Subject: Engine-driven flail mower for compact loaders

Our dealers sell small wheel loaders to councils, vineyards and horse yards. These owners want to mow rough grass with the loader they already have, but its hydraulics cannot drive a mower. Please design a flail mower with its own petrol engine, to be pushed ahead of the loader. We expect to build 300 a year.

The loader is 0.9 m wide over its tyres, so the cut must be at least that wide. The whole mower must pass a 1.4 m gate, stay under 1.1 m high so that the driver sees over it, and weigh no more than 300 kg ready to work. It should shred grass up to 400 mm tall and twigs up to 15 mm thick, at up to 8 km/h. The owner sets the cutting height with ordinary spanners, from 25 mm or lower to 60 mm or higher.

The loader's arms have no float position. With the arms held still, the mower must follow ground that rises and falls by 90 mm. From the middle of that travel it must also pitch 8 degrees and roll 6 degrees each way.

The loader's carrier is fixed: a 30 mm cross bar, and two 20 mm locking pins 734 mm apart. With the carrier upright, the pins lie 331 mm below the bar and 40 mm nearer the loader.

The driver must be able to stop the mower from the seat. It has to meet EN ISO 4254-12, thrown objects included. It works in dust and wet grass and is hosed down afterwards.

The works cost should stay below 3,500 euros. We are a farm-machinery fabricator. Special tooling pays only for pieces that we use by the thousand each year, and two fitters with one hoist do the assembly.

The designer's answer:

## What the mower has to carry

Sizes run from the ground under the rotor's axis, at the middle cutting height.

- **Power.** I take 10 kW for a metre of cut, to be proved in tall grass. At 2,500 rpm that is 10,000 / 262 = 38 Nm on the rotor.
- **Lifting.** The mower weighs about 260 kg dry, with its centre of mass taken on the rotor's axis, 390 mm ahead of the hitch pins. That gives 2.6 kN x 0.39 m = 1.0 kNm. I double loads for shock.
- **One front wheel in a rut.** The front's share is 2,600 x 298 / 905 = 0.85 kN. One wheel may take it all: 1.7 kN with shock.

## Engine above the rotor, roller behind it

| Question | Chosen | Rejected, and why |
|---|---|---|
| Drive | Crankshaft parallel to the rotor, two V-belts | Crankshaft fore and aft with a bevel gearbox: another oil-filled unit and shaft, against the cost aim |
| Belt tension | Engine deck on four jack screws | Idler: another bearing and arm inside the guard |
| Rear support | Full-width roller | Rear casters: each sweeps 185 mm about its pivot, so the hitch pins move from 390 to about 715 mm behind the rotor, and the lifting moment grows by 80% |
| Following the ground | Pins in slots | Parallel linkage: extra arms and pivots for the same 90 mm |
| Hammers | Drop-forged | Bent flat bar: no thick eye in one piece; at 6,000 a year a die pays |

The crankshaft lies 398 mm above the rotor. The filler cap then reaches 943 mm, or 988 mm with the deck fully raised and the highest cut. The belt guard adds 104 mm outside one side plate, and the whole is 1,252 mm wide.

## Twenty hammers that balance

Blades 64 mm wide at 49 mm pitch overlap by 15 mm and cut 19 x 49 + 64 = 995 mm. Their edges run on a 175 mm radius, at 46 m/s. At 8 km/h the mower advances 53 mm per turn, which leaves ridges of 26.7² / (2 x 175) = 2 mm.

Each four hammers stand at right angles, so their forces cancel. Each following four is turned on by 72 degrees, and over five such groups the moments cancel too. Weights at both ends of the tube correct the welded rotor.

A hammer weighs about 313 g. Even with all its mass at the edge it pulls 0.313 x 0.175 x 262² = 3.8 kN. Half of that on the bush lug's net section, 17.6 x 8 mm, is 13 N/mm². The hammer turns on a hard bush that the bolt clamps to one lug; the other lug lets the bush slide, so the gap between them needs no close size.

## Belts without an idler

Pulleys of 118 and 170 mm turn 3,600 rpm into 2,500. The belt length is 2 x 398 + 1.571 x 288 + 52² / (4 x 398) = 1,250 mm, a stock size. Belt speed is 22 m/s, so the two belts share a pull of 450 N. The deck rises 20 mm to tension them and drops 26 mm to change them, which frees 52 mm of belt. A centrifugal clutch leaves the rotor standing while the engine starts and idles.

The throttle is a lever for the seat, on a 3 m cable: set at the engine, it would start the rotor while someone stands beside it. A switch on the engine lets the starter turn only with the throttle at idle, and there is no recoil rope; otherwise a restart after the stop button would set the rotor going at once.

The belt guard's two bands differ. Only the lower one has an 11 mm notch, to slide over the grease pipe; in the upper one it would lie about 30 mm from the clutch drum, and EN ISO 13857 asks for at least 100 mm behind such a slot. The lower notch is about 20 mm from the rotor pulley, so a tongue welded to the drive plate closes it to within 2 mm of the pipe.

## Three cutting heights

Moving two 12.5 mm spacers on each caster stem shifts the front by 25 mm. The next pair of holes in the roller plates shifts the rear by the same. The cut is 20, 45 or 70 mm. The skids have two heights.

The 40 x 50 x 3 mm caster arm has a section modulus of 7,000 mm³. With the wheel turned forward, the lever to the hood is 523 mm: 1,700 x 523 / 7,000 = 127 N/mm², gussets not counted.

The caster's fork is three plates. Each side plate hangs on 72 mm of seam, welded on both faces with a 3 mm throat: 2 x 3 x 72² / 6 = 5,200 mm³. It bears half the wheel's 1.7 kN, 70 mm off the stem: 850 x 70 / 5,200 = 11 N/mm².

## Slots that float, then lift

The 22 mm hitch pins travel 110 mm in upright slots. The top pin travels 60 mm each way in a level slot, which gives 10 degrees of pitch each way. A 26 mm gap round each 8 mm hitch bracket lets the mower roll 7 degrees.

Lifted, the pins reach their slot ends and the top link's line passes 243 mm from the hitch pins. It pulls 1.0 / 0.243 = 4.1 kN, or 8.2 kN with shock. The 16 mm top pin, carrying a 35 mm eye between lugs 52 mm apart at their centres, sees 4,100 x 17.25 / 402 = 176 N/mm². Structural steel would carry that too; I take C45 because it wears more slowly in the slots.

## Keeping stones in and grass out

Eleven hinged flaps close the front except at its ends; grass pushes them back and they fall shut. The 27 mm left open beside each side plate must get a fixed strip above the skid before release. The hood's last fold stands upright just ahead of the roller, which moves almost straight up and down past it when the cut changes. The gap so stays between 5 and 8 mm; without this 49 mm lip it would grow from about 7 mm at the lowest cut to 39 mm at the highest, and stones could fly through it toward the driver. Plates close the rotor's slots, and their rings reach 10 mm into the tube's ends to keep stalks off the bearings. The roller's bearings sit behind lip seals.

## Materials and processes at 300 a year

| Pieces | Material | Process, and what it asks |
|---|---|---|
| Side and drive plates, lugs, brackets, ribs | S355, 6 and 8 mm | Laser; stock thicknesses, clearance holes |
| Hood; feet and deck | S235, 4 mm; S355, 6 mm | Laser and press brake; generous inside radii |
| Slot plates | S355, 12 mm | Laser, milled rebate, six tapped holes |
| Rotor tube, discs, stubs | S355 | Sawn, bored, turned; journals ground after welding |
| Hammers | 42CrMo4 | Forged with 6 degrees of draft, hardened, edge ground |
| Hammer bushes | 16MnCr5 | Turned, case-hardened, ground |
| Caster forks | S355, 6 mm | Laser, three plates welded; a folded U is too deep for the brake, and 600 a year do not pay for a die |
| Battery pads | EPDM foam, 6 mm | Knife and hand punch; straight cuts, as 600 a year do not pay for a die |
| Stems, spacers, bearing cups | S355 | Turned |
| Flaps, belt guard, covers | S235, 2 mm; bearing cover, guard tabs and tongue 4 mm | Laser; curled, rolled or folded |
| Skid runners | S355, 8 mm | Flat bar, rolled |
| Brush guard | S355 hoop, S235 rungs and stays | Tube, 20 x 2 mm; one bend radius |
| Hitch and top pins | C45 | Turned, cross-drilled |

Bought: engine with electric starter and idle switch, throttle lever, stop button, clutch, rotor pulley, belts, bearings, seals, wheels, battery, top link and fasteners.

## Two fitters and one hoist

1. Bolt the arms, hitch, tower, deck feet and battery tray to the hood while its inside is open.
2. Fit the hammers, hang the slot plates on the rotor, and lift it from below into the open slots.
3. Add bearings, flaps, casters, skids and roller.
4. Mount engine and clutch, connect the throttle cable, lay in the belts with the deck down, jack it up, close the guards.
5. Fit the battery, adapter and top link.

## Check against the brief

| Target | Verdict |
|---|---|
| Cut at least 0.9 m | Met: 995 mm |
| Gate 1.4 m | Met: 1,252 mm |
| Height under 1.1 m | Met: 988 mm at the highest settings |
| 300 kg ready to work | Met by estimate: 260 kg plus about 6 kg of fuel and oil; to be weighed |
| Grass 400 mm, twigs 15 mm, 8 km/h | To be tested |
| Cut from 25 to 60 mm, with spanners | Met: 20, 45 and 70 mm |
| Float 90 mm | Met: 110 mm |
| Pitch 8, roll 6 degrees from mid-travel | Met: 10 and 7 degrees |
| Carrier | Met: 31 mm hooks, 20.5 mm eyes; the eyes 734 mm apart, 331 mm below the hooks and 40 mm nearer the loader |
| Stop from the seat | Not shown: the button's lead is 3 m, and the dealers must still give the distance to the seat with the arms raised; run-down time to be tested |
| EN ISO 4254-12 | Not shown: the strips beside the flaps, the rubber strip at the roller and the throttle lever's interlock are still to be added; then to be tested, thrown objects included |
| Dust, wet grass, hosing | To be tested |
| 3,500 euros | Not costed; served by direct belts, bought units and laser-cut plate; a priced parts list with labour has to be drawn up before release |
| 300 a year, tooling | Met: the hammers' die serves 6,000 a year; forks and battery pads, 600 a year each, are welded and cut by hand without dies, which takes more labour |
| Two fitters, one hoist | Not shown: the sequence is set, but the weight of each lift and the hours are still to be worked out |

Weak spots:

- Pitch and roll shrink toward the ends of the float.
- Lifted, the mower may hang a few degrees askew.
- Chips smaller than the gap between hood and roller can still fly up through it. Wet grass may collect there, or ahead of the hood's last fold, which clears the ground by only 25 mm at the lowest cut. A rubber strip on that fold must close the gap, and then be tried in wet grass.
- The throttle cable is one more line to unhook from the loader. Its lever holds by a magnet, so it can still be worked from beside the mower; the manual must forbid that. A ban alone is not enough: the lever needs an interlock that frees it only at the seat, which isn't in the model yet.
- A crane needs slings round the caster arms as well as the lashing eyes.

design.py (build123d, millimetres) builds the pieces and their assembly, and ends with product, the parts list, where each made piece names the folder of its shop programs. Its other words: bodies: what moves as one, the first standing still; joins: how the copies of a body hold; joints: a tree, each at 0 in the pose drawn; stops: copies that meet at the end of a range; loops: pins that close a linkage; couples: gears, screws, belts and cables; rolls: how it runs on the floor; cables: drawn only; order: each copy with the way it comes from, and how far; show: about six seconds of the product at work; along: threaded on before the wire is fixed; yearly: how many are made in a year; spec: the ratings, loads, sizes and flows of such a product; tolerances: datums, sizes and fits that matter, by piece. Part 1 of 3:

FILE: design.py
"""Engine-driven flail mower for a compact loader. The casters lead toward -x; the rotor lies along y at x = 0."""
from collections import Counter
from functools import cache
from math import asin, atan2, cos, degrees, radians, sin, sqrt, tan

from build123d import *


# Stock and standard parts
SHEET, LIGHT, PLATE, HEAVY, THICK, SLAB = 2, 4, 6, 8, 12, 20
BEND_R = {SHEET: 2, LIGHT: 5, PLATE: 8, HEAVY: 10}
CLEAR = {6: 7, 8: 9, 10: 11, 12: 13.5, 16: 17}
HEX = {6: (10, 4, 5.2, 7), 8: (13, 5.3, 6.8, 9.2), 10: (16, 6.4, 8.4, 11.4), 12: (18, 7.5, 10.8, 14.4), 16: (24, 10, 14.8, 19.6)}  # flats, head, nut, locknut
WASHER = {8: (8.4, 16, 1.6), 10: (10.5, 20, 2), 12: (13, 24, 2.5), 16: (17, 30, 3)}
CONE_WASHER, THIN_NUT = (10.5, 23, 2.5), 8  # DIN 6796 for M10, pressed flat from 3.2; ISO 4035 M16
BALL_BORE, BALL_RING, BALL_D, BALL_W, BALL_GRIP = 25, 34, 52, 18, 0.01  # self-aligning bearing 2205
WELD_NUT, PILOT = {8: (14, 6.5), 10: (17, 8)}, {8: 10.5, 10: 12.5}  # DIN 929
NIPPLE, VENT, EDGE, CENTRE_HOLE = 6, 4, 0.5, 4.5
SIDES = (-1, 1)
BASE, HANGING = (Align.CENTER, Align.CENTER, Align.MIN), (Align.CENTER, Align.CENTER, Align.MAX)

# Housing
HALF = 540  # half the width between the side plates
OUTSIDE = HALF + PLATE
ARCH = [(-430, 222), (-280, 272), (-220, 368), (-100, 442), (85, 442), (187, 405), (295, 290), (345, 185)]
HOOD_INSET, HEEL = 12, (215, 56)
APRON_AT, APRON_END, APRON_LIP, APRON_NOTCH = 102, (242, 99), (242, 50), 11  # the hood's last fold stands upright ahead of the roller
CROSS_D, CROSS_WALL, CROSS_AT = 25, 2, (0, 22)
SLOT_W, SLOT_BOLTS = 60, [(-48, 113), (48, 113)]
SKID_CENTRE, SKID_R, SKID_ANGLE, SKID_END, SKID_W, WEB_TOP = (-120, 528), 500, 33, 172, 40, 74
SKID_BOLTS, HEIGHT_STEP = [(-301, 118), (-186, 83), (116, 78)], 25
SLOT_PLATE_W, SLOT_PLATE_END, REBATE, REBATE_TOP = 132, 42, PLATE + 1, WEB_TOP + 2  # it laps the skid's web at both heights
FLAP_BAR, FLAP_BAR_D, FLAP_BAR_L, FLAP_THREAD, FLAP_SPACER_D = (-351, 206), 12, 1130, 24, 17
FLAPS, FLAP_PITCH, CURL_R, CURL = 11, 92, 6.75, 270
FLAP_LEAF, FLAP_TOE, FLAP_KNEE, FLAP_HANG = 90, 105, 60, 11.5  # they hang down to the height of cut, and swing clear of the hammers
HANGER_R, HANGER_GAP = 15, PLATE + 1  # two hangers carry the flap bar
COVER_W, COVER_TOP, COVER_H, COVER_DEPTH = 218, 116, 122, 54
COVER_BOLTS = [(x, z) for x in (-93, 93) for z in (-28, 28)]

# Rotor: 20 hammers, 995 mm of cut, tip circle 350
ROTOR_Z, TUBE_D, TUBE_WALL, TUBE_L = 220, 108, 6.3, 1044
DISC_D, DISC_Y, DISC_T, SEAT_PLAY, STUB_SEAT, STUB_COLLAR = 98.5, 504, 20, 0.1, 40, 45
DISC_DEPTH = TUBE_L / 2 - DISC_Y + DISC_T
JOURNAL, JOURNAL_PLAY, BOLT_SQUARE, FLANGE_T, RING_START, RING_END = 35, 0.02, 92, 16, 1.5, 44.4  # flange bearing UCF207
HOUSING_R, PORT_Z, PORT_LEAN, PIPE_D, PIPE_L, GREASE_WAY = 48, 24, 15, 8, 60, 2  # the far bearing is greased through a pipe
BEARING_BOLTS = [(i * BOLT_SQUARE / 2, ROTOR_Z + k * BOLT_SQUARE / 2) for i in SIDES for k in SIDES]
COVER_SCREWS = [(x, ROTOR_Z + z) for x, z in COVER_BOLTS]
WRAP_D, WRAP_WALL, WRAP_L = 92, 3, 16
WEIGHT_R, WEIGHT_ARC, WEIGHT_Y = 80, 75, 506  # two balance weights at each end correct up to 21 kg mm
HAMMERS, HAMMER_PITCH, PIVOT_R, LUG_W, LUG_GAP = 20, 49, 95, 36, 37
EYE_D, EYE_W, EYE_BORE, BUSH_D, BUSH_BORE = 32, 35, 18.5, 18, 12.3
BUSH_L = LUG_GAP + HEAVY + 1  # the bolt clamps the bush to one lug, and the other lug lets it slide
BLADE_W, BLADE_T, SHANK_L, HOOK_R, HOOK_ANGLE, LIP_L, BEVEL, DRAFT = 64, 6, 49, 20, 50, 22, 35, 6

# Belt drive: 3600 rpm at the crank, 2500 at the rotor, 46 m/s at the tips
ENGINE_Y, CASE_L, CRANK_Z = 359, 175, 618
CRANK_PROUD, CRANK_D, CRANK_L, CRANK_KEY, CRANK_KEY_L = 88.5, 25.4, 72, 6.35, 50  # SAE J609 1 inch keyed shaft, from the mounting face
INCH_SCREW, CRANK_SCREW_L, END_HOLE, END_WASHER = (9.525, 14.3, 6), 31.75, 24, (45, PLATE)  # 3/8 inch: thread, flats, head
CLUTCH_PITCH, PULLEY_PITCH, DRUM_L, PULLEY_W = 118, 170, 34, 44  # for belts of 1250
GROOVES, GROOVE_W, GROOVE_TOP, GROOVE_DEPTH, GROOVE_ANGLE, BELT_H = (12.5, 31.5), 14, 3.5, 14, 34, 13  # ISO 4183, SPB
CLUTCH_Y, CLUTCH_L = ENGINE_Y + CASE_L + CRANK_PROUD - CRANK_L, DRUM_L + PULLEY_W
TAPER_R, TAPER_L, TAPER_SCREW = (32.75, 35), 32, (11.1, 22)  # taper bush 2012
PULLEY_Y, TAPER_Y = CLUTCH_Y + DRUM_L, CLUTCH_Y + CLUTCH_L - TAPER_L
KEY_W, KEY_H, KEY_L, KEY_SUNK, KEYWAY = 10, 8, 32, 5, 3.3  # DIN 6885
GUARD_R, GUARD_DEPTH, TAB_L = 100, 102, 30
GUARD_BOLTS = [(i * (GUARD_R + TAB_L / 2 + 1), z) for i in SIDES for z in (320, 530)]

# Engine deck, brush guard and battery. The deck stands on four jack screws: 26 down to change the belts, 20 up to tension them
CRANK_HEIGHT, ENGINE_FOOT = 133, 15
ENGINE_BOLTS = [(x, y) for x in (-98, 98) for y in (25, 111)]  # engine base, 196 x 86
DECK_Z, DECK_ENDS, DECK_HALF, DECK_LIP = CRANK_Z - CRANK_HEIGHT, (110, 495), 140, 24
DECK_Y, DECK_W, BAR_L, BAR_W, BAR_BOLT_X, JACK_X, JACK_L = 295, 380, 304, 45, 62, 132, 100
BARS = [DECK_Y + s * (DECK_W / 2 - LIGHT - BAR_W / 2) for s in SIDES]
RAIL_D, RAIL_WALL, RAIL_R, KINK, LEG_SLOPE, LEG_L, RUNG_STEP = 20, 2, 50, (-378, 580), 35, 278, 180
HOOP_W, COPE_R, COPE_DEPTH, WELD_GAP = DECK_W + RAIL_D, 12, 3, 0.19
BATTERY, BATTERY_AT = (78, 183, 167), (-41, -222)  # 12 V 18 Ah block at the top of its tolerance
BOX_W, BOX_L, BOX_H, BOX_TOP, BOX_BEVEL, TRAY_W, TIE_Y, TRAY_BOLT_Y = 130, 260, 215, 660, 16, 87.5, 99, 140
PILLAR_D, PILLAR_SPIGOT, PILLAR_THREAD, TRAY_LIP = 14, 6, 22, 130
PAD, PAD_T, PAD_SET = (60, 2 * TIE_Y + 28), 6, 4  # the pillars let the pads be squeezed by a third
TRAY_Z = BOX_TOP - SHEET - 2 * PAD_SET - BATTERY[2]
CABLE_D, CLAMP, CABLE_PITCH, CABLE_Z, CLAMP_X = 8, (36, 30, 30), 20, 13.5, 62  # twin clamp DIN 3015-3

# Casters and roller, set for a cut of 45; spacers and holes give 20 to 70
ARM_Y, ARM_Z, ARM_W, ARM_H, BOX_WALL, BOX_R = 330, 363, 40, 50, 3, 4
CASTER_X, SLEEVE_Z, SLEEVE_D, SLEEVE_L, BOSS_D, BOSS_L, BOSS_SPIGOT, BOSS_WELL = -677, 290, 40, 135, 24, 19, 12, (19, 8)
STEM_D, LINER_D, LINER_L, LINER_GRIP = 25, 28, 25, 0.06  # wrapped bush ISO 3547
SPACER_D, SPACER_H, STEM_TOP = 38, 12.5, 480
FORK_Z, FORK_W, FORK_L, TRAIL = SLEEVE_Z - 3 * SPACER_H, 94, 72, 70
SPACERS = [SLEEVE_Z - k * SPACER_H for k in (2, 1)] + [SLEEVE_Z + SLEEVE_L + k * SPACER_H for k in range(3)]
LINCH_D, LINCH_L, LINCH_HOLE, LINCH_HEAD, LINCH_RING, LINCH_WIRE = 6, 42, 6.5, 10, 19, 3
STEM_PIN_Z = SPACERS[-1] + SPACER_H + LINCH_HOLE / 2 + 0.5
WHEEL_R, TYRE_W, RIM_R, RIM_WEB, RIM_BOLTS = 115, 70, 80, 10, list(PolarLocations(60, 6))
ROLLER_D, ROLLER_WALL, ROLLER_L, ROLLER_DISC_D, ROLLER_DISC_Y, ROLLER_COLLAR = 102, 3.6, 1040, 96.5, 485, 35
ROLLER_DISC_DEPTH, ROLLER_VENT, PLUG_D = ROLLER_L / 2 - ROLLER_DISC_Y + HEAVY, (32, 0), 6
ROLLER, ROLLER_BOLTS = (298, ROLLER_D / 2), [(146, 140), (223, 155)]
ROLLER_LIFT, ROLLER_TURN = 20, 2  # the next pair of holes lifts and turns the plate, which moves the roller by 25
INSIDE = HALF - SHEET - PLATE  # of the roller plates; shims of 1 to 3 make them up to the welded housing
CUP_D, CUP_L, CUP_NOSE, CUP_ROOM, CUP_PLAY, SEAL_W = 90, 22, (62, 13), (46, 4), 1.5, 7
CUP_BOLTS = [(x, z) for x in (-26, 26) for z in (-26, 26)]
SCRAPER_BOLT, EAR_SLOPE, SCRAPER_ANGLE, SCRAPER_HEEL = (350, 88), 20, (35, 35, 4), (30, 8)  # its edge stands 4 off the roller

# Hitch and adapter; the adapter's sizes run rearward and upward from its hitch pins
HITCH_Y, HITCH_PIN, HITCH_PIN_D, FLOAT = 340, (390, 295), 22, (-50, 60)
TOP_PIN, TOP_PIN_D, TOP_TRAVEL, CLEVIS = (148, 520), 16, 60, 44
BRACE_FOOT, BRACE_RISE = 40, 55
TILT, FRAME_X, FRAME_W, FRAME_TOP, RIB_GAP, RIB_R, RIB_NECK = 14, 120, 770, 386, 26, 28, (48, 65)  # the gap lets the mower roll 7 degrees
BEAM, BEAM_TOP, LINK_EYE = 50, 280, (68, 319)
BEAM_L, RIB_INSIDE, RIB_OUTSIDE = 2 * HITCH_Y + RIB_GAP, HITCH_Y - RIB_GAP / 2 - HEAVY, HITCH_Y + RIB_GAP / 2 + HEAVY
HOOK_Y, HOOK, HOOK_GAP, LOCK_EYE, LOCK_BUSH = 367, (184, 348), 31, (224, 17), (32, 20.5, 20)  # carrier with a 30 bar and 20 pins

# Feet on the hood: start and end as (facet, mm along it), width, bolt rows, bolts across
ARM_FOOT = (1, 12), (2, 124), 110, [(1, 35), (2, 35), (2, 100)], (-38, 38)
HITCH_FOOT = (4, 12), (6, 88), 110, [(4, 60), (6, 52)], (-35, 35)
TOWER_FOOT = (3, 12), (4, 94), 124, [(3, 40), (4, 60)], (-47, 47)
FEET = {"arm": (ARM_FOOT, [s * ARM_Y for s in SIDES]), "hitch": (HITCH_FOOT, [s * HITCH_Y for s in SIDES]), "tower": (TOWER_FOOT, [0])}


def polar(length, angle):
    return Vector(length, 0).rotate(Axis.Z, angle)


def heading(way):
    return degrees(atan2(way.Y, way.X))


def parallel(points, distance):
    """The line that runs beside a line of points, to its left."""
    points = [Vector(p) for p in points]
    normals = [polar(1, heading(b - a) + 90) for a, b in zip(points, points[1:])]
    return [p + (m + n) * distance / (1 + m.dot(n)) for p, m, n in zip(points, normals[:1] + normals, normals + normals[-1:])]


def at(point, y=0):
    """The place of a point of the side view."""
    return Pos(Vector(point).X, y, Vector(point).Y)


def facing(point, y, side=None):
    """The same with its z axis across the mower: toward the side given, or else outward."""
    side = side or (1 if y > 0 else -1)
    return at(point, y) * Plane((0, 0, 0), (-side, 0, 0), (0, side, 0)).location


HOOD = parallel(ARCH, -HOOD_INSET)
HOOD_TOP = HOOD[3].Y
LINK = Vector(HITCH_PIN) + Vector(LINK_EYE).rotate(Axis.Z, TILT) - Vector(TOP_PIN)
RUNGS = [polar(RUNG_STEP, -LEG_SLOPE), polar(RAIL_R / sin(radians(45 + LEG_SLOPE / 2)) - RAIL_R, 45 - LEG_SLOPE / 2), Vector(0, RUNG_STEP)]
STAY_SPAN = (RUNGS[2] - RUNGS[1]).length
HOOP_H = RUNG_STEP + STAY_SPAN
BLADE_EDGE = Vector(SHANK_L, HOOK_R) + polar(HOOK_R, HOOK_ANGLE - 90) + polar(LIP_L, HOOK_ANGLE)
BLADE_HEEL = BLADE_EDGE + polar(BLADE_T, HOOK_ANGLE - 90) - polar(4, HOOK_ANGLE)  # as forged


def hood_point(facet, along):
    return HOOD[facet] + (HOOD[facet + 1] - HOOD[facet]).normalized() * along


def on_hood(facet, along, y=0, lift=0):
    return at(hood_point(facet, along), y) * Rot(0, -heading(HOOD[facet + 1] - HOOD[facet]), 0) * Pos(0, 0, lift)


def hood_run(start, end):
    return [hood_point(*start), *HOOD[start[0] + 1:end[0] + 1], hood_point(*end)]


def foot_seats(foot, places=(0,)):
    *_, rows, across = foot
    return [on_hood(*row, y + dy, PLATE) for row in rows for y in places for dy in across]


BAR_SEATS = [Pos(s * BAR_BOLT_X, y, HOOD_TOP + THICK) for y in BARS for s in SIDES]
CLAMPS = [Pos(*BATTERY_AT, HOOD_TOP) * Pos((BOX_W - CLAMP[1]) / 2, 0) * Rot(0, 0, -90), Pos(CLAMP_X, 0, HOOD_TOP + PLATE)]
TRAY_SEATS = [Pos(*BATTERY_AT, HOOD_TOP + LIGHT) * Pos(0, s * TRAY_BOLT_Y) for s in SIDES]


# Sketches and features that many pieces share

def outline(*corners):
    """A polygon; a third number rounds that corner."""
    corners = [tuple(c) for c in corners]
    with BuildSketch() as sketch:
        Polygon(*[c[:2] for c in corners], align=None)
        for x, y, radius in [c for c in corners if any(c[2:])]:
            fillet(sketch.vertices().sort_by_distance((x, y, 0))[0], radius)
    return sketch.sketch


def folded(middle, thickness):
    """The section of a sheet that is folded along its middle line."""
    middle, radius = [Vector(p) for p in middle], BEND_R[thickness]
    turns = [0] + [(b - a).cross(c - b).Z for a, b, c in zip(middle, middle[1:], middle[2:])] + [0]
    right, left = ([(p.X, p.Y, turn and radius + thickness * (turn * s < 0)) for p, turn in zip(parallel(middle, s * thickness / 2), turns)] for s in SIDES)
    return outline(*right, *left[::-1])


def symmetric(half):
    return [(-x, *rest) for x, *rest in half[::-1]] + half


def holes(points, diameter):
    with Locations(*points):
        Circle(diameter / 2, mode=Mode.SUBTRACT)


def slot(start, end, width, mode=Mode.SUBTRACT):
    start, end = Vector(start), Vector(end)
    with Locations((start + end) / 2):
        SlotCenterToCenter((end - start).length, width, rotation=heading(end - start), mode=mode)


def under_feet():
    """All that lies below the top of the feet, which brackets are trimmed to."""
    return outline(*parallel(HOOD, PLATE)[::-1])


def shaft(*steps, bore=0, edge=EDGE):
    """Steps of (diameter, length) along z, with chamfered ends."""
    z = 0
    for diameter, length in steps:
        with Locations((0, 0, z)):
            Cylinder(diameter / 2, length, align=BASE)
        z += length
    if bore:
        Cylinder(bore / 2, z, align=BASE, mode=Mode.SUBTRACT)
    if edge:
        rims = edges().filter_by(GeomType.CIRCLE).group_by(Axis.Z)
        chamfer(rims[0] + rims[-1], edge)


def centre_hole():
    with Locations(faces().sort_by(Axis.Z)[-1]):
        Cone(0, CENTRE_HOLE * tan(radians(30)), CENTRE_HOLE, align=HANGING, mode=Mode.SUBTRACT)


def tube(diameter, wall, length):
    with BuildPart() as part:
        shaft((diameter, length), bore=diameter - 2 * wall, edge=0)
    return part.part


def vented(closed):
    size = closed.bounding_box().size
    with BuildPart() as part:
        add(closed)
        with Locations(Plane.XZ * Pos(0, size.Z / 2)):
            Cylinder(VENT / 2, size.Y, align=BASE, mode=Mode.SUBTRACT)
    return part.part


def seated_tube(diameter, wall, length, seat, depth):
    """A tube with a step bored in each end, for a disc."""
    with BuildPart() as part:
        add(tube(diameter, wall, length))
        with Locations((0, 0, 0), (0, 0, length - depth)):
            Cylinder(seat / 2, depth, align=BASE, mode=Mode.SUBTRACT)
    return part.part


def foot(sizes):
    start, end, width, *_ = sizes
    with BuildPart() as part:
        with BuildSketch(Plane.XZ):
            add(folded(parallel(hood_run(start, end), PLATE / 2), PLATE))
        extrude(amount=width / 2, both=True)
        with Locations(*foot_seats(sizes)):
            Hole(CLEAR[10] / 2, PLATE)
    return part.part


# Housing

def side_outline():
    (x, z), nose = SKID_CENTRE, ARCH[0][0]
    radius = z - HEEL[1]
    chin = (nose, z - sqrt(radius**2 - (x - nose)**2))
    with BuildSketch() as sketch:
        with BuildLine():
            Polyline((x, HEEL[1]), HEEL, *ARCH[::-1], chin)
            RadiusArc(chin, (x, HEEL[1]), -radius)
        make_face()
        fillet([sketch.vertices().sort_by_distance(Vector(p))[0] for p in ARCH[1:-1]], 60)
        slot((0, 0), (0, ROTOR_Z), SLOT_W)
        corners = [chin, ARCH[0], ARCH[-1], HEEL, *symmetric([(SLOT_W / 2, HEEL[1])])]
        fillet([sketch.vertices().sort_by_distance(Vector(p))[0] for p in corners], 10)
        holes([*BEARING_BOLTS, *SLOT_BOLTS, *SKID_BOLTS, *ROLLER_BOLTS, FLAP_BAR], CLEAR[12])
    return sketch.sketch


def make_side_plate():
    with BuildPart() as part:
        with BuildSketch(Plane.XZ):
            add(side_outline())
            holes(COVER_SCREWS, PILOT[8])
        extrude(amount=PLATE / 2, both=True)
    return part.part


def make_drive_plate():
    with BuildPart() as part:
        with BuildSketch(Plane.XZ):
            add(side_outline())
            add(outline(*symmetric([(GUARD_R + TAB_L, 385), (GUARD_R + TAB_L, 548, 12)])))  # backs the belt guard
            slot((0, 540), (0, CRANK_Z), 2 * GUARD_R + 8, Mode.ADD)
            slot((0, CRANK_Z - 43), (0, CRANK_Z + 17), 120)  # the crankshaft moves in it, and the crankcase covers it
            holes(GUARD_BOLTS, PILOT[8])
        extrude(amount=PLATE / 2, both=True)
    return part.part


def make_hood():
    with BuildPart() as part:
        with BuildSketch(Plane.XZ):
            add(folded(parallel([*hood_run((0, 0), (6, APRON_AT)), APRON_END, APRON_LIP], -LIGHT / 2), LIGHT))
        extrude(amount=HALF, both=True)
        with Locations(*[on_hood(6, APRON_AT - 10, s * HALF) for s in SIDES]):  # room for the roller plates
            Box(120, 2 * APRON_NOTCH, 320, align=(Align.MIN, Align.CENTER, Align.CENTER), mode=Mode.SUBTRACT)
        with Locations(*[seat for feet in FEET.values() for seat in foot_seats(*feet)], *BAR_SEATS, *TRAY_SEATS):
            Hole(CLEAR[10] / 2 + 0.5, THICK + LIGHT)
        with Locations(*CLAMPS):
            Hole(CLEAR[6] / 2, PLATE + LIGHT)
    return part.part


def make_cross_tube():
    return vented(tube(CROSS_D, CROSS_WALL, 2 * HALF))


def make_slot_plate():
    with BuildPart() as part:
        with BuildSketch(Plane.XZ):
            add(outline(*symmetric([(SLOT_PLATE_W / 2, SLOT_PLATE_END, 8), (SLOT_PLATE_W / 2, ROTOR_Z + SLOT_PLATE_W / 2, 16)])))
            holes(BEARING_BOLTS + SLOT_BOLTS, 12)
            holes([(0, ROTOR_Z)], STUB_COLLAR + 4)
        extrude(amount=THICK / 2, both=True)
        with Locations((0, THICK / 2, REBATE_TOP)):  # the skid's web slides in this rebate
            Box(SLOT_PLATE_W, 2 * REBATE, REBATE_TOP, align=HANGING, mode=Mode.SUBTRACT)
    return part.part


def make_wrap_ring():
    return tube(WRAP_D, WRAP_WALL, WRAP_L)


def skid_band(outer, inner, angle, end):
    """The strip between two radii about the skid's centre, run on straight to the rear."""
    centre = Vector(SKID_CENTRE)
    with BuildSketch() as sketch:
        with BuildLine():
            low, high = CenterArc(centre, outer, -90 - angle, angle), CenterArc(centre, inner, -90 - angle, angle)
            Polyline(low @ 1, (end, centre.Y - outer), (end, centre.Y - inner), high @ 1)
            Line(high @ 0, low @ 0)
        make_face()
    return sketch.sketch


def make_skid_runner():
    with BuildPart() as part:
        with BuildSketch(Plane.XZ):
            add(skid_band(SKID_R, SKID_R - HEAVY, SKID_ANGLE, SKID_END))
        extrude(amount=SKID_W / 2, both=True)
    return part.part

def make_skid_web():
    with BuildPart() as part:
        with BuildSketch(Plane.XZ):
            add(skid_band(SKID_R - HEAVY, SKID_CENTRE[1] - WEB_TOP, SKID_ANGLE - 0.5, SKID_END - 5))
            for x, z in SKID_BOLTS:  # ears with a second height
                slot((x - 4, z - 20), (x - 4, z + HEIGHT_STEP), 36, Mode.ADD)
                holes([(x, z), (x, z + HEIGHT_STEP)], CLEAR[12])
            flanks = edges().filter_by(Axis.Y).sort_by(Axis.X)[:-1]
            fillet([flank.vertices().sort_by(Axis.Y)[0] for flank in flanks], 4)
        extrude(amount=PLATE / 2, both=True)
    return part.part


def make_flap():
    top = Vector(-CURL_R - SHEET / 2, 0)
    knee = top - Vector(0, FLAP_LEAF)
    with BuildPart() as part:
        with BuildSketch(Plane.XZ):
            add(folded([top, knee, knee + polar(FLAP_TOE, FLAP_KNEE - 90)], SHEET))
        extrude(amount=(FLAP_PITCH - 1) / 2, both=True)
        fillet(part.edges().filter_by(Plane.XZ).sort_by(Axis.X)[-2:], 8)
        revolve(part.faces().sort_by(Axis.Z)[-1], Axis.Y, CURL)
    return part.part


def make_flap_bar():
    with BuildPart() as part:
        shaft((FLAP_BAR_D, FLAP_BAR_L))
    return part.part


def make_flap_spacer():
    return tube(FLAP_SPACER_D, SHEET, HALF - FLAPS * FLAP_PITCH / 2 - HANGER_GAP)

def make_flap_hanger():
    drop = (Vector(FLAP_BAR) - HOOD[0]).cross((HOOD[1] - HOOD[0]).normalized()).Z - LIGHT
    with BuildPart() as part:
        with BuildSketch(Plane.XZ):
            add(outline(*symmetric([(HANGER_R, -HANGER_R, 12), (HANGER_R, drop)])))
            holes([(0, 0)], CLEAR[12])
        extrude(amount=PLATE / 2, both=True)
    return part.part


def make_bearing_cover():
    with BuildPart() as part:
        with BuildSketch(Plane.XZ):
            add(folded(symmetric([(COVER_TOP / 2, COVER_DEPTH), (COVER_TOP / 2 + 12, LIGHT / 2), (COVER_W / 2, LIGHT / 2)]), LIGHT))
        extrude(amount=COVER_H / 2, both=True)
        ends = part.edges().filter_by(Axis.Z).group_by(Axis.X)
        fillet(ends[0] + ends[-1], 10)
        with Locations(*COVER_BOLTS):
            Hole(CLEAR[8] / 2 + 0.5)
    return part.part


# Rotor

def make_rotor_tube():
    return vented(seated_tube(TUBE_D, TUBE_WALL, TUBE_L, DISC_D, DISC_DEPTH))


def make_rotor_disc():
    with BuildPart() as part:
        shaft((DISC_D - SEAT_PLAY, DISC_T), bore=STUB_SEAT)
    return part.part


STUB_Y = DISC_Y - DISC_T - 8
KEY_AT = TAPER_Y + TAPER_L / 2 - STUB_Y


def stub(shoulder, end):
    with BuildPart() as part:
        shaft((STUB_SEAT - SEAT_PLAY, DISC_Y - STUB_Y), (STUB_COLLAR, shoulder - DISC_Y), (JOURNAL - JOURNAL_PLAY, end - shoulder), edge=1)
        centre_hole()
    return part.part


def make_free_stub():
    return stub(OUTSIDE - 1, OUTSIDE + 47)


def make_drive_stub():
    with BuildPart() as part:
        add(stub(OUTSIDE + RING_START, TAPER_Y + TAPER_L + 5.5))
        with BuildSketch(Plane.YZ.offset(JOURNAL / 2 - KEY_SUNK)):
            with Locations((0, KEY_AT)):
                SlotOverall(KEY_L, KEY_W, rotation=90)
        extrude(amount=KEY_H, mode=Mode.SUBTRACT)
    return part.part


def make_balance_weight():
    with BuildPart() as part:
        with BuildSketch(Plane.XZ):
            add(outline((TUBE_D / 2, 0), (WEIGHT_R, 0), (WEIGHT_R, THICK), (TUBE_D / 2, THICK)))
        revolve(axis=Axis.Z, revolution_arc=WEIGHT_ARC)
    return part.part


def lug(bore):
    with BuildPart() as part:
        with BuildSketch(Plane.XZ):
            slot((0, 0), (PIVOT_R, 0), LUG_W, Mode.ADD)
            holes([(0, 0)], TUBE_D)
            holes([(PIVOT_R, 0)], bore)
        extrude(amount=HEAVY / 2, both=True)
    return part.part


def make_lug():
    return lug(12.5)


def make_bush_lug():
    return lug(BUSH_D + 0.4)


def hammer_forging():
    """The eye lies along y, the shank runs out along x, and the blade hooks forward to z."""
    centre, rise = Vector(SHANK_L, HOOK_R), BLADE_EDGE.Y + 10
    slope = tan(radians(DRAFT))
    neck, blade = EYE_W / 2 + rise * slope, BLADE_W / 2 + (rise - BLADE_EDGE.Y) * slope
    with BuildPart() as part:
        with BuildSketch(Plane.XZ) as side:
            with BuildLine():
                back, front = CenterArc(centre, HOOK_R + BLADE_T, -90, HOOK_ANGLE), CenterArc(centre, HOOK_R, -90, HOOK_ANGLE)
                Polyline(back @ 1, BLADE_HEEL, BLADE_EDGE, front @ 1)
                Polyline(front @ 0, (0, 0), (0, -BLADE_T), back @ 0)
            make_face()
            Circle(EYE_D / 2)
            fillet(side.vertices().filter_by_position(Axis.X, 0, EYE_D), 8)
        extrude(amount=BLADE_W, both=True)
        with BuildSketch(Plane.XY.offset(rise)):
            add(outline(*symmetric([(neck, -EYE_D), (neck, 26, 12), (blade, SHANK_L + 6, 16), (blade, 2 * BLADE_HEEL.X)])), rotation=-90)
        extrude(amount=-rise - EYE_D, taper=DRAFT, mode=Mode.INTERSECT)
        with BuildSketch(Plane.YZ):  # draft on the half of the eye that lies in the upper die
            for s in SIDES:
                Polygon(*[(s * EYE_W / 2, 0), (s * EYE_W, 0), (s * EYE_W, EYE_D), (s * (EYE_W / 2 - EYE_D * slope), EYE_D)][::s], align=None)
        extrude(amount=EYE_D, both=True, mode=Mode.SUBTRACT)
    return part.part


def make_hammer():
    with BuildPart() as part:
        add(hammer_forging())
        with BuildSketch(Plane.XZ):
            Circle(EYE_BORE / 2)
            bevel = polar(3 * BLADE_T, HOOK_ANGLE + BEVEL)  # on the outer face: 42 degrees of rake, 13 of clearance
            Polygon(BLADE_EDGE - bevel, BLADE_EDGE + Vector(3 * BLADE_T, 0), BLADE_EDGE + bevel, align=None)
        extrude(amount=BLADE_W, both=True, mode=Mode.SUBTRACT)
    return part.part


def make_hammer_bush():
    return make_ring(BUSH_D, BUSH_BORE, BUSH_L)


PORT = Rot(0, 0, 90 - PORT_LEAN) * Pos(HOUSING_R, 0, PORT_Z) * Rot(0, 90, 0)


def make_flange_bearing():
    with BuildPart() as part:
        with BuildSketch():
            RectangleRounded(117, 117, 12)
            holes(GridLocations(BOLT_SQUARE, BOLT_SQUARE, 2, 2).local_locations, 14)
        extrude(amount=FLANGE_T)
        Cylinder(HOUSING_R, 34, align=BASE)
        fillet(part.edges().sort_by(Axis.Z)[-1], 5)
        Hole(24.1)
        with Locations(PORT):
            Hole(NIPPLE / 2, 8)
            Hole(GREASE_WAY / 2, HOUSING_R)
    return part.part


def make_grease_pipe():
    with BuildPart() as part:
        with Locations((0, 0, -5)):
            shaft((NIPPLE, 5), (PIPE_D, PIPE_L), bore=GREASE_WAY, edge=0)
        with Locations((0, 0, PIPE_L)):
            Hole(NIPPLE / 2, 8)
    return part.part


SET_SCREWS = [Rot(0, 0, angle) * Pos(JOURNAL / 2 + 8, 0, RING_END - 5.2) * Rot(0, 90, 0) for angle in (60, 180)]


def make_bearing_ring():
    with BuildPart() as part:
        with Locations((0, 0, RING_START)):
            shaft((48, RING_END - RING_START), bore=JOURNAL)
        with Locations(*SET_SCREWS):
            Hole(8 / 2, 12)
    return part.part


# Belt drive

def vee(radius, depth, width=GROOVE_W):
    """The SPB section about its pitch line."""
    slope = tan(radians(GROOVE_ANGLE / 2))
    top, root = width / 2 + GROOVE_TOP * slope, width / 2 - depth * slope
    return outline((radius - depth, -root), (radius + GROOVE_TOP, -top), (radius + GROOVE_TOP, top), (radius - depth, root))


TAPER_SCREWS = [Pos(0, s * (TAPER_R[1] - 1), TAPER_L) for s in SIDES]  # 7/16 inch, half in the bush and half in the pulley


def make_rotor_pulley():
    rim, recess, floor = PULLEY_PITCH / 2 + GROOVE_TOP, 62, PULLEY_W - TAPER_L
    with BuildPart() as part:
        with BuildSketch(Plane.XZ):
            add(outline((TAPER_R[0], floor), (recess, floor, 3), (recess, 0), (rim, 0), (rim, PULLEY_W), (TAPER_R[1], PULLEY_W)))
            with Locations(*[(0, z) for z in GROOVES]):
                add(vee(PULLEY_PITCH / 2, GROOVE_DEPTH), mode=Mode.SUBTRACT)
        revolve(axis=Axis.Z)
        with Locations(*[Pos(0, 0, floor) * p for p in TAPER_SCREWS]):
            Hole(TAPER_SCREW[0] / 2)
    return part.part


def make_taper_bush():
    with BuildPart() as part:  # its screws draw it into the pulley's taper, which shuts it on the shaft
        Cone(*TAPER_R, TAPER_L, align=BASE)
        Hole((JOURNAL - JOURNAL_PLAY) / 2)
        Box(JOURNAL / 2 + KEYWAY, KEY_W, TAPER_L, align=(Align.MIN, Align.CENTER, Align.MIN), mode=Mode.SUBTRACT)
        Box(JOURNAL + 1, 1.5, TAPER_L, align=(Align.MAX, Align.CENTER, Align.MIN), mode=Mode.SUBTRACT)
        with Locations(*TAPER_SCREWS):
            Hole(TAPER_SCREW[0] / 2, TAPER_SCREW[1])
    return part.part


def make_end_washer():
    with BuildPart() as part:
        shaft(END_WASHER, bore=CLEAR[10], edge=0)
    return part.part


def make_key(width, height, length):
    with BuildPart() as part:
        with BuildSketch(Plane.YZ):
            SlotOverall(length, width, rotation=90)
        extrude(amount=height)
    return part.part


def make_clutch_hub():
    with BuildPart() as part:
        shaft((42, CLUTCH_L), edge=0)
        with BuildSketch(Plane.XY.offset(6)):
            Circle(64)
            with PolarLocations(50, 3):
                Rectangle(40, 14, mode=Mode.SUBTRACT)
        extrude(amount=DRUM_L - 12)
        Hole(CRANK_D / 2)
        Box((CRANK_D + CRANK_KEY) / 2 + 0.2, CRANK_KEY, CLUTCH_L, align=(Align.MIN, Align.CENTER, Align.MIN), mode=Mode.SUBTRACT)
    return part.part


def make_clutch_drum():
    rim, floor = CLUTCH_PITCH / 2 + GROOVE_TOP, DRUM_L - 5
    with BuildPart() as part:
        with BuildSketch(Plane.XZ):
            add(outline((21, floor), (64, floor), (64, 4), (68, 4), (68, DRUM_L, 4), (rim, DRUM_L), (rim, CLUTCH_L), (21, CLUTCH_L)))
            with Locations(*[(0, DRUM_L + z) for z in GROOVES]):
                add(vee(CLUTCH_PITCH / 2, GROOVE_DEPTH), mode=Mode.SUBTRACT)
        revolve(axis=Axis.Z)
    return part.part


def make_belt():
    lean = degrees(asin((PULLEY_PITCH - CLUTCH_PITCH) / 2 / (CRANK_Z - ROTOR_Z)))
    with BuildPart() as part:
        with BuildLine() as path:
            low = CenterArc((0, ROTOR_Z), PULLEY_PITCH / 2, 180 - lean, 180 + 2 * lean)
            high = CenterArc((0, CRANK_Z), CLUTCH_PITCH / 2, lean, 180 - 2 * lean)
            Line(low @ 1, high @ 0)
            Line(high @ 1, low @ 0)
        with BuildSketch(Plane(low @ 1, x_dir=polar(1, lean), z_dir=low % 1)):
            add(vee(0, BELT_H - GROOVE_TOP))
        sweep(path=path.wire())
    return part.part


NOTCH = (ROTOR_Z - CRANK_Z) / 2 + (GUARD_R - SHEET / 2) * tan(radians(PORT_LEAN))  # where the grease pipe leaves the guard


def make_upper_guard_band():
    with BuildPart() as part:
        with BuildSketch():
            SlotCenterToCenter(CRANK_Z - ROTOR_Z, 2 * GUARD_R, rotation=90)
            SlotCenterToCenter(CRANK_Z - ROTOR_Z, 2 * (GUARD_R - SHEET), rotation=90, mode=Mode.SUBTRACT)
        extrude(amount=GUARD_DEPTH)
        split(bisect_by=Plane.XZ)  # the rotor's slot in the drive plate drains the lower band
    return part.part


def make_lower_guard_band():
    with BuildPart() as part:
        add(make_upper_guard_band())
        with BuildSketch(Plane.YZ):  # notch that slides over the grease pipe
            slot((NOTCH, 0), (NOTCH, PORT_Z), PIPE_D + 3, Mode.ADD)
        extrude(amount=-GUARD_R, mode=Mode.SUBTRACT)
    return part.part


def make_guard_tongue():
    with BuildPart() as part:  # stands behind the notch and closes it up to the pipe
        Box(LIGHT, PIPE_D + 12, PORT_Z - PIPE_D / 2 - 2, align=BASE)
    return part.part


def make_guard_face():
    with BuildPart() as part:
        with BuildSketch():
            SlotCenterToCenter(CRANK_Z - ROTOR_Z, 2 * GUARD_R, rotation=90)
            with Locations((0, 70)), GridLocations(0, 16, 1, 5):  # vents, too narrow for a finger
                SlotOverall(70, 5, mode=Mode.SUBTRACT)
        extrude(amount=SHEET)
    return part.part


def make_guard_tab():
    with BuildPart() as part:
        with BuildSketch():
            add(outline(*symmetric([(15, GUARD_R), (15, GUARD_R + TAB_L, 8)])), rotation=-90)
            holes([(GUARD_BOLTS[-1][0], 0)], CLEAR[8] + 1)
        extrude(amount=LIGHT)
    return part.part


# Engine: a bought unit with its origin on the crank axis at the crankcase's front face

@cache
def make_engine():
    cylinder = Plane((0, 90, 0), x_dir=(0, 1, 0), z_dir=(-cos(radians(22)), 0, sin(radians(22))))
    with BuildPart() as part:
        with BuildSketch(Plane.XZ):  # crankcase
            add(outline(*symmetric([(76, -CRANK_HEIGHT), (76, -62, 10), (112, -35, 20), (112, 122, 30)])))
        extrude(amount=-CASE_L)
        with BuildSketch(Plane.XY.offset(-CRANK_HEIGHT)):
            with Locations((0, 68)):
                RectangleRounded(228, 120, 12)
            holes(ENGINE_BOLTS, CLEAR[10])
        extrude(amount=ENGINE_FOOT)
        with BuildSketch(cylinder):  # barrel, head and valve cover
            RectangleRounded(100, 100, 20)
        extrude(amount=315)
        with BuildSketch(*[cylinder.offset(step) for step in range(135, 280, 16)]):
            RectangleRounded(130, 136, 16)
        extrude(amount=5)
        with BuildSketch(Plane.XZ):  # starter motor, solenoid, oil filler and tank feet
            slot((125, 30), (125, 0), 60, Mode.ADD)
            slot((105, -45), (145, -26), 24, Mode.ADD)
            slot((140, -8), (180, -8), 36, Mode.ADD)
            with Locations((20, 130), (85, 130)):
                Rectangle(24, 24)
        extrude(amount=-60)
        with BuildSketch(Plane.XZ.offset(-40)):  # throttle bracket, carburettor
            add(outline((-205, 128, 4), (-62, 128, 4), (-100, 158, 8), (-150, 166, 8), (-205, 152, 4)))
            with Locations((-258, 85)):
                RectangleRounded(40, 50, 8)
        extrude(amount=115)
        with Locations((-140, -80, 141)):  # idle switch: the starter turns only with the throttle at idle
            Box(28, 12, 18)
        with Locations((-252, -50, 30)):  # float bowl
            Cylinder(23, 34, align=BASE)
        with Locations(Plane.XZ.offset(-CASE_L)):
            Cylinder(JOURNAL / 2 + 0.05, 60, align=BASE, mode=Mode.SUBTRACT)
    return part.part


def make_crankshaft():
    with BuildPart() as part:
        journal = CLUTCH_Y - ENGINE_Y - 116
        with Locations((0, 0, -journal)):
            shaft((JOURNAL, journal), (CRANK_D, CRANK_L))
        with Locations((0, 0, CRANK_L)):
            Hole(INCH_SCREW[0] / 2, END_HOLE)
        with Locations(((CRANK_D - CRANK_KEY) / 2, 0, CRANK_L / 2)):
            add(make_key(CRANK_KEY, CRANK_KEY, CRANK_KEY_L), mode=Mode.SUBTRACT)
    return part.part


def make_fan_cover():
    with BuildPart() as part:
        with BuildSketch(Plane.XZ):
            add(outline((-158, 108, 20), (-158, -45, 60), (-80, -128, 60), (131, -128, 120), (131, 124, 120)))
        extrude(amount=75)
        fillet(part.edges().group_by(Axis.Y)[0], 12)
        with BuildSketch(Plane.XZ):  # cylinder shroud
            add(outline((-100, 122), (-200, 112, 10), (-236, 42, 10), (-240, -8, 8), (-193, -22, 30), (-120, -88)))
        extrude(amount=22)
        with BuildSketch(Plane.XZ.offset(75)):  # ribs
            with Locations((-131, 60)), GridLocations(0, 17, 1, 4):
                SlotOverall(30, 7)
        extrude(amount=3)
    return part.part


def make_fan_screen():
    with BuildPart() as part:
        with BuildSketch(Plane.XZ):
            add(outline((0, 0), (118, 0), (118, 3), (100, 3), (94, 42, 8), (38, 42), (35, 45), (28, 45), (27, 43), (0, 43)))
        revolve(axis=Axis.Z)
        with BuildSketch(Plane.XY.offset(42)):  # air slots
            for radius in (84, 70, 56):
                Circle(radius)
                Circle(radius - 8, mode=Mode.SUBTRACT)
            with PolarLocations(65, 6, 30):
                Rectangle(50, 12, mode=Mode.SUBTRACT)
        extrude(amount=-14, mode=Mode.SUBTRACT)
        with Locations((0, 0, 12)), PolarLocations(97, 10, 75, 300):  # and round its rim
            Box(12, 24, 30, align=BASE, mode=Mode.SUBTRACT)
    return part.part


def make_fuel_tank():
    with BuildPart() as part:
        with BuildSketch(Plane.XZ.offset(-CASE_L)):
            add(outline((-82, 160, 26), (-32, 160, 26), (-10, 142, 26), (130, 142, 26), (133, 284, 28), (30, 305, 200), (-88, 305, 28)))
        extrude(amount=240)
        ends = part.edges().group_by(Axis.Y)
        fillet(ends[0] + ends[-1], 20)
        with BuildSketch(Plane.XY.offset(208)):  # seam
            with Locations((23, 55)):
                RectangleRounded(232, 254, 26)
        extrude(amount=5)
        with Locations((5, 45, 295)):  # filler neck and cap
            Cylinder(26, 18, align=BASE)
        with BuildSketch(Plane((5, 45, 313))):
            Circle(39)
            holes(PolarLocations(43, 10).local_locations, 14)
        extrude(amount=12)
    return part.part


def make_air_cleaner():
    with BuildPart() as part:
        with BuildSketch(Plane.XZ.offset(-20)):
            add(outline((-312, 170, 12), (-120, 178, 12), (-120, 294, 20), (-230, 299, 300), (-312, 282, 16)))
        extrude(amount=125)
        fillet(part.edges().group_by(Axis.Y)[0], 10)
        with BuildSketch(Plane.XY.offset(208)):  # rim of the lid
            with Locations((-216, -43)):
                RectangleRounded(197, 130, 10)
        extrude(amount=5)
        with BuildSketch(Plane.XZ.offset(75)):  # elbow and lever plate
            add(outline((-288, 64, 6), (-186, 64, 10), (-186, 108, 10), (-224, 112), (-224, 185), (-286, 185)))
        extrude(amount=34)
        with BuildSketch(Plane.XZ.offset(-20)):  # intake snout
            add(outline((-312, 156, 6), (-280, 156), (-280, 190), (-312, 190)))
        extrude(amount=115)
        with BuildSketch(Plane.XZ.offset(109)):  # the elbow's swell, choke and fuel levers
            add(outline((-280, 106, 4), (-252, 106, 4), (-252, 126, 4), (-227, 126, 4), (-227, 172, 4), (-280, 172, 4)))
            with Locations((-208, 96), (-208, 78)):
                SlotOverall(30, 7)
        extrude(amount=9)
    return part.part


def make_muffler():
    with BuildPart() as part:
        with Locations((-228, 112, 242)):
            Box(216, 124, 120)
        fillet(part.edges(), 16)
        with BuildSketch(*[Plane.XZ.offset(-y) for y in (52, 115, 178)]):  # wire guard
            with Locations((-229, 241)):
                RectangleRounded(246, 160, 16)
                RectangleRounded(234, 148, 10, mode=Mode.SUBTRACT)
        extrude(amount=6)
        with Locations(*[(x, 112, z) for x in (-349, -109) for z in range(181, 302, 20)]):
            Box(4, 126, 5)
        with Locations((-230, 112, 150)):  # exhaust pipe
            Cylinder(20, 40, align=BASE)
        add(make_engine(), mode=Mode.SUBTRACT)
    return part.part


def make_key_box():
    with BuildPart() as part:
        with BuildSketch(Plane.XZ.offset(-30)):
            add(outline((166, 15, 6), (212, 15, 6), (212, 193, 12), (168, 193, 8), (162, 170), (162, 85)))
        extrude(amount=75)
        with BuildSketch(Plane.XZ):  # bracket
            add(outline((112, 66), (168, 66), (168, 184), (136, 138, 10), (112, 132)))
        extrude(amount=-12)
        with BuildSketch(Plane.XZ.offset(45)):  # switch panel
            with Locations((188, 78)):
                RectangleRounded(42, 116, 5)
        extrude(amount=10)
        with Locations(Plane.XZ.offset(55) * Pos(188, 108)):  # lock and key
            Cylinder(13, 5, align=BASE)
            Box(24, 3, 26, rotation=(0, 0, -50), align=BASE)
        with Locations(Plane.XZ.offset(55) * Pos(190, 34)):  # circuit breaker
            Box(24, 16, 4, align=BASE)
    return part.part


def make_stop_button():
    with BuildPart() as part:  # goes to the driver's seat on its lead
        shaft((42, 8), (36, 36), (22, 6), (40, 10), edge=2)
    return part.part


def make_throttle_lever():
    with BuildPart() as part:  # goes to the driver's seat on its cable
        shaft((36, 8), (30, 34), edge=2)
        with Locations((-8, 0, 34)):
            Box(8, 10, 46, align=BASE)
    return part.part


ENGINE_SCREWS = [(polar(109, angle), -78) for angle in (30, 150, 270)] + [((-226, 4), -22), ((-270, 90), -109), ((-244, 86), -109), ((186, 69), -55)]


def make_engine_screw():
    with BuildPart() as part:
        Cylinder(7, 1.5, align=BASE)
        with BuildSketch():
            RegularPolygon(5, 6, major_radius=False)
        extrude(amount=6)
    return part.part


# Engine deck, brush guard and battery

def make_deck():
    (near, far), ear, relief, lip = DECK_ENDS, BAR_L / 2, DECK_HALF - 3 * PLATE, DECK_HALF - PLATE / 2
    start, end = BARS[0] + BAR_W / 2, BARS[1] - BAR_W / 2
    with BuildPart() as part:
        with BuildSketch():
            add(outline(*symmetric([(ear, near, 8), (ear, start, 8), (relief, start), (relief, end), (ear, end, 8), (ear, far, 8)])))
        extrude(amount=-PLATE)
        with BuildSketch(Plane.XZ.offset(PLATE - end)):  # lips between the ears
            add(folded(symmetric([(lip, -PLATE / 2), (lip, DECK_LIP)]), PLATE))
        extrude(amount=end - start - 2 * PLATE)
        with BuildSketch():
            add(outline(*symmetric([(95, start, 20), (95, ENGINE_Y - 10, 20)])))
            add(outline(*symmetric([(65, ENGINE_Y + 35, 20), (65, end + 15, 20)])))
            with Locations(*[(x, ENGINE_Y + y) for x, y in ENGINE_BOLTS]):
                Circle(PILOT[10] / 2)
            with Locations(*[(s * JACK_X, y) for y in BARS for s in SIDES]):
                Circle(CLEAR[16] / 2 + 0.5)
        extrude(amount=-PLATE, mode=Mode.SUBTRACT)
    return part.part


def make_deck_foot():
    with BuildPart() as part:
        with BuildSketch():
            Rectangle(BAR_L, BAR_W)
            holes(symmetric([(BAR_BOLT_X, 0)]), CLEAR[10])
            holes(symmetric([(JACK_X, 0)]), 16)
        extrude(amount=THICK)
    return part.part


def make_deck_cheek():
    top = HOOD_TOP + THICK
    with BuildPart() as part:
        with BuildSketch(Plane.XZ):
            add(outline((-200, 360), (-112, 360), (-112, top), (-160, top), (-200, 470, 6)))
            add(under_feet(), mode=Mode.SUBTRACT)
        extrude(amount=LIGHT / 2, both=True)
    return part.part

def make_hoop():
    end = polar(LEG_L, -LEG_SLOPE)
    near, far = ([(end.X, s * HOOP_W / 2, end.Y), (0, s * HOOP_W / 2, 0), (0, s * HOOP_W / 2, HOOP_H)] for s in SIDES)
    with BuildPart() as part:
        with BuildLine() as path:
            FilletPolyline(*near, *far[::-1], radius=RAIL_R)
        with BuildSketch(Plane(near[0], z_dir=(end.X, 0, end.Y))):
            Circle(RAIL_D / 2)
            Circle(RAIL_D / 2 - RAIL_WALL, mode=Mode.SUBTRACT)
        sweep(path=path.wire())
    return part.part


def coped_rail(span):
    throat = (span - RAIL_D) / 2 - WELD_GAP
    with BuildPart() as part:
        with BuildSketch(Plane.YZ):
            Circle(RAIL_D / 2)
            Circle(RAIL_D / 2 - RAIL_WALL, mode=Mode.SUBTRACT)
        extrude(amount=throat + COPE_DEPTH, both=True)
        with GridLocations(2 * (throat + COPE_R), 0, 2, 1):
            Hole(COPE_R)
    return part.part


def make_rung():
    return coped_rail(HOOP_W)


def make_stay():
    return coped_rail(STAY_SPAN)


TERMINALS = [(BATTERY[0] / 2 - 12, s * (BATTERY[1] / 2 - 12), BATTERY[2] - 14) for s in SIDES]


def make_battery():
    with BuildPart() as part:
        Box(*BATTERY, align=BASE)
        with Locations(*TERMINALS):
            Box(24, 24, 14, align=BASE, mode=Mode.SUBTRACT)
            Box(3, 12, 12, align=BASE)
    return part.part

def make_battery_tray():
    leg, top, lip = TRAY_BOLT_Y - 22, TRAY_Z - HOOD_TOP - LIGHT / 2, (TRAY_W - LIGHT) / 2
    with BuildPart() as part:
        with BuildSketch(Plane.YZ):
            add(folded(symmetric([(leg, top), (leg, LIGHT / 2), (TRAY_BOLT_Y + 18, LIGHT / 2)]), LIGHT))
        extrude(amount=TRAY_W / 2, both=True)
        with BuildSketch():  # bend reliefs
            with GridLocations(TRAY_W, 0, 2, 1):
                Rectangle(24, TRAY_LIP + 10)
        extrude(amount=2 * top, mode=Mode.SUBTRACT)
        with BuildSketch(Plane.XZ):  # lips that locate the battery
            add(folded(symmetric([(lip, top), (lip, top + 22)]), LIGHT))
        extrude(amount=TRAY_LIP / 2, both=True)
        with GridLocations(0, 2 * TIE_Y, 1, 2):
            Hole(PILLAR_SPIGOT / 2)
        with GridLocations(0, 2 * TRAY_BOLT_Y, 1, 2):
            Hole(CLEAR[10] / 2 + 0.5)
    return part.part


def make_battery_pad():
    with BuildPart() as part:
        with BuildSketch():
            Rectangle(*PAD)
            holes([(0, s * TIE_Y) for s in SIDES], PILLAR_D)
        extrude(amount=PAD_T)
    return part.part


def make_battery_pillar():
    with BuildPart() as part:
        with Locations((0, 0, -LIGHT)):
            shaft((PILLAR_SPIGOT - 0.2, LIGHT), (PILLAR_D, BOX_TOP - SHEET - TRAY_Z))
        with Locations(part.faces().sort_by(Axis.Z)[-1]):
            Hole(8 / 2, PILLAR_THREAD)
    return part.part


BOX_SECTION = symmetric([(BOX_L / 2 - BOX_BEVEL, 0), (BOX_L / 2, -BOX_BEVEL), (BOX_L / 2, -BOX_H)])


def make_battery_cover():
    with BuildPart() as part:
        with BuildSketch(Plane.YZ):
            add(folded(parallel(BOX_SECTION, -SHEET / 2), SHEET))
        extrude(amount=BOX_W / 2 - SHEET, both=True)
        with GridLocations(0, 2 * TIE_Y, 1, 2):
            Hole(CLEAR[8] / 2)
    return part.part


def make_cover_end():
    with BuildPart() as part:
        with BuildSketch(Plane.YZ):
            add(outline(*[(*corner, 2 * SHEET) for corner in BOX_SECTION[::-1]]))
            with Locations((0, HOOD_TOP - BOX_TOP)):  # notch for the cable clamp
                RectangleRounded(CLAMP[0] + 8, 2 * CLAMP[2] + 6, 3, mode=Mode.SUBTRACT)
        extrude(amount=SHEET / 2, both=True)
    return part.part


def make_cable_clamp():
    with BuildPart() as part:
        Box(*CLAMP, align=BASE)
        Hole(CLEAR[6] / 2)
        with Locations(Plane.XZ * Pos(0, CABLE_Z)), GridLocations(CABLE_PITCH, 0, 2, 1):
            Hole(CABLE_D / 2)
    return part.part


# Casters

ARM_START = CASTER_X + 11


def make_arm():
    with BuildPart() as part:
        with BuildSketch(Plane.YZ.offset(ARM_START)):
            with Locations((0, ARM_Z)):
                RectangleRounded(ARM_W, ARM_H, BOX_R)
                RectangleRounded(ARM_W - 2 * BOX_WALL, ARM_H - 2 * BOX_WALL, BOX_R - BOX_WALL, mode=Mode.SUBTRACT)
        extrude(amount=486)
        with Locations((CASTER_X, 0, ARM_Z)):
            Hole(SLEEVE_D / 2)
        with BuildSketch(Plane.XZ):
            add(under_feet())
            fillet(vertices().sort_by_distance(HOOD[2])[0], BEND_R[PLATE] + PLATE)
        extrude(amount=ARM_W, both=True, mode=Mode.SUBTRACT)
    return part.part


def make_arm_gusset():
    top, tip, heel = ARM_Z - ARM_H / 2, -410, (-255, 275)
    with BuildPart() as part:
        with BuildSketch(Plane.XZ):
            with BuildLine():
                Polyline(heel, (HOOD[2].X, top), (tip, top), (tip, top - 4))
                RadiusArc((tip, top - 4), heel, 300)
            make_face()
            add(under_feet(), mode=Mode.SUBTRACT)
        extrude(amount=LIGHT / 2, both=True)
    return part.part


def make_arm_foot():
    return foot(ARM_FOOT)


def make_sleeve():
    with BuildPart() as part:
        shaft((SLEEVE_D, SLEEVE_L), bore=LINER_D)
        with Locations(Pos(0, 0, SLEEVE_L / 2) * Rot(0, -90, 0)):
            Cylinder(BOSS_SPIGOT / 2, SLEEVE_D, align=BASE, mode=Mode.SUBTRACT)
    return part.part


def make_grease_boss():
    with BuildPart() as part:
        shaft((BOSS_D, BOSS_L), (BOSS_SPIGOT - 0.2, 4))
        Cylinder(BOSS_WELL[0] / 2, BOSS_WELL[1], align=BASE, mode=Mode.SUBTRACT)  # shields the nipple
        Hole(NIPPLE / 2)
    return part.part


def make_fork_crown():
    with BuildPart() as part:
        with BuildSketch():
            Rectangle(FORK_L, FORK_W + 2 * PLATE)  # stands out beside the cheeks, for a seam on both their faces
            holes([(0, 0)], STEM_D + 0.2)
        extrude(amount=-PLATE)
    return part.part


def make_fork_cheek():
    axle = Vector(TRAIL, WHEEL_R - FORK_Z)
    with BuildPart() as part:
        with BuildSketch(Plane.XZ):
            with BuildLine():
                toe = CenterArc(axle, 27, 210, 176)
                Polyline(toe @ 1, (FORK_L / 2, -PLATE), (-FORK_L / 2, -PLATE), toe @ 0)
            make_face()
            holes([axle], CLEAR[16])
        extrude(amount=PLATE / 2, both=True)
    return part.part


def make_stem():
    with BuildPart() as part:
        shaft((STEM_D - 0.1, PLATE), (SPACER_D, SPACER_H), (STEM_D - 0.1, STEM_TOP - SPACERS[0]), edge=1)
        with Locations(Plane.YZ * Pos(0, STEM_PIN_Z - FORK_Z + PLATE)):
            Hole(LINCH_HOLE / 2)
    return part.part


def make_spacer():
    with BuildPart() as part:
        shaft((SPACER_D, SPACER_H), bore=STEM_D + 0.5)
    return part.part


def make_tyre():
    with BuildPart() as part:
        with BuildSketch(Plane.XZ):
            add(outline(*symmetric([(TYRE_W / 2 - 8, RIM_R), (TYRE_W / 2, RIM_R + 10, 8), (TYRE_W / 2, WHEEL_R, 16)])), rotation=-90)
            holes([(WHEEL_R, z) for z in (-11, 11)], 5)  # tread grooves
        revolve(axis=Axis.Z)
    return part.part


def make_rim():
    lip, hub, web = TYRE_W / 2 - 5, FORK_W / 2 - PLATE - 3, RIM_WEB / 2
    with BuildPart() as part:
        with BuildSketch(Plane.XZ):
            add(outline((12.1, 0), (RIM_R, 0), (RIM_R, lip), (RIM_R - 4, lip), (RIM_R - 7, web), (47, web), (44, 18, 4), (32, 20), (30, hub, 4), (12.1, hub)))
        revolve(axis=Axis.Z)
        with Locations(*RIM_BOLTS):
            Hole(CLEAR[8] / 2)
    return part.part


RING_PLACE = Pos(0, 0, (LINCH_D + LINCH_WIRE) / 2 + 0.1)


def make_linch_pin():
    with BuildPart() as part:
        with Locations((-LINCH_RING, 0, (LINCH_HEAD - LINCH_D) / 2)):
            Box(LINCH_HEAD, LINCH_HEAD, LINCH_HEAD)
        with Locations(Plane.YZ.offset(LINCH_HEAD / 2 - LINCH_RING)):
            Cylinder(LINCH_D / 2, LINCH_L, align=BASE)
        with Locations(RING_PLACE):
            Torus(LINCH_RING, LINCH_WIRE / 2 + 0.05, mode=Mode.SUBTRACT)
    return part.part


def make_linch_ring():
    with BuildPart() as part:
        with Locations(RING_PLACE):
            Torus(LINCH_RING, LINCH_WIRE / 2)
            with Locations((-LINCH_RING, 0)):  # its ends spring into the head
                Box(LINCH_HEAD, LINCH_HEAD - 1.4, LINCH_HEAD, mode=Mode.SUBTRACT)
    return part.part


# Roller

def make_roller_tube():
    return seated_tube(ROLLER_D, ROLLER_WALL, ROLLER_L, ROLLER_DISC_D, ROLLER_DISC_DEPTH)
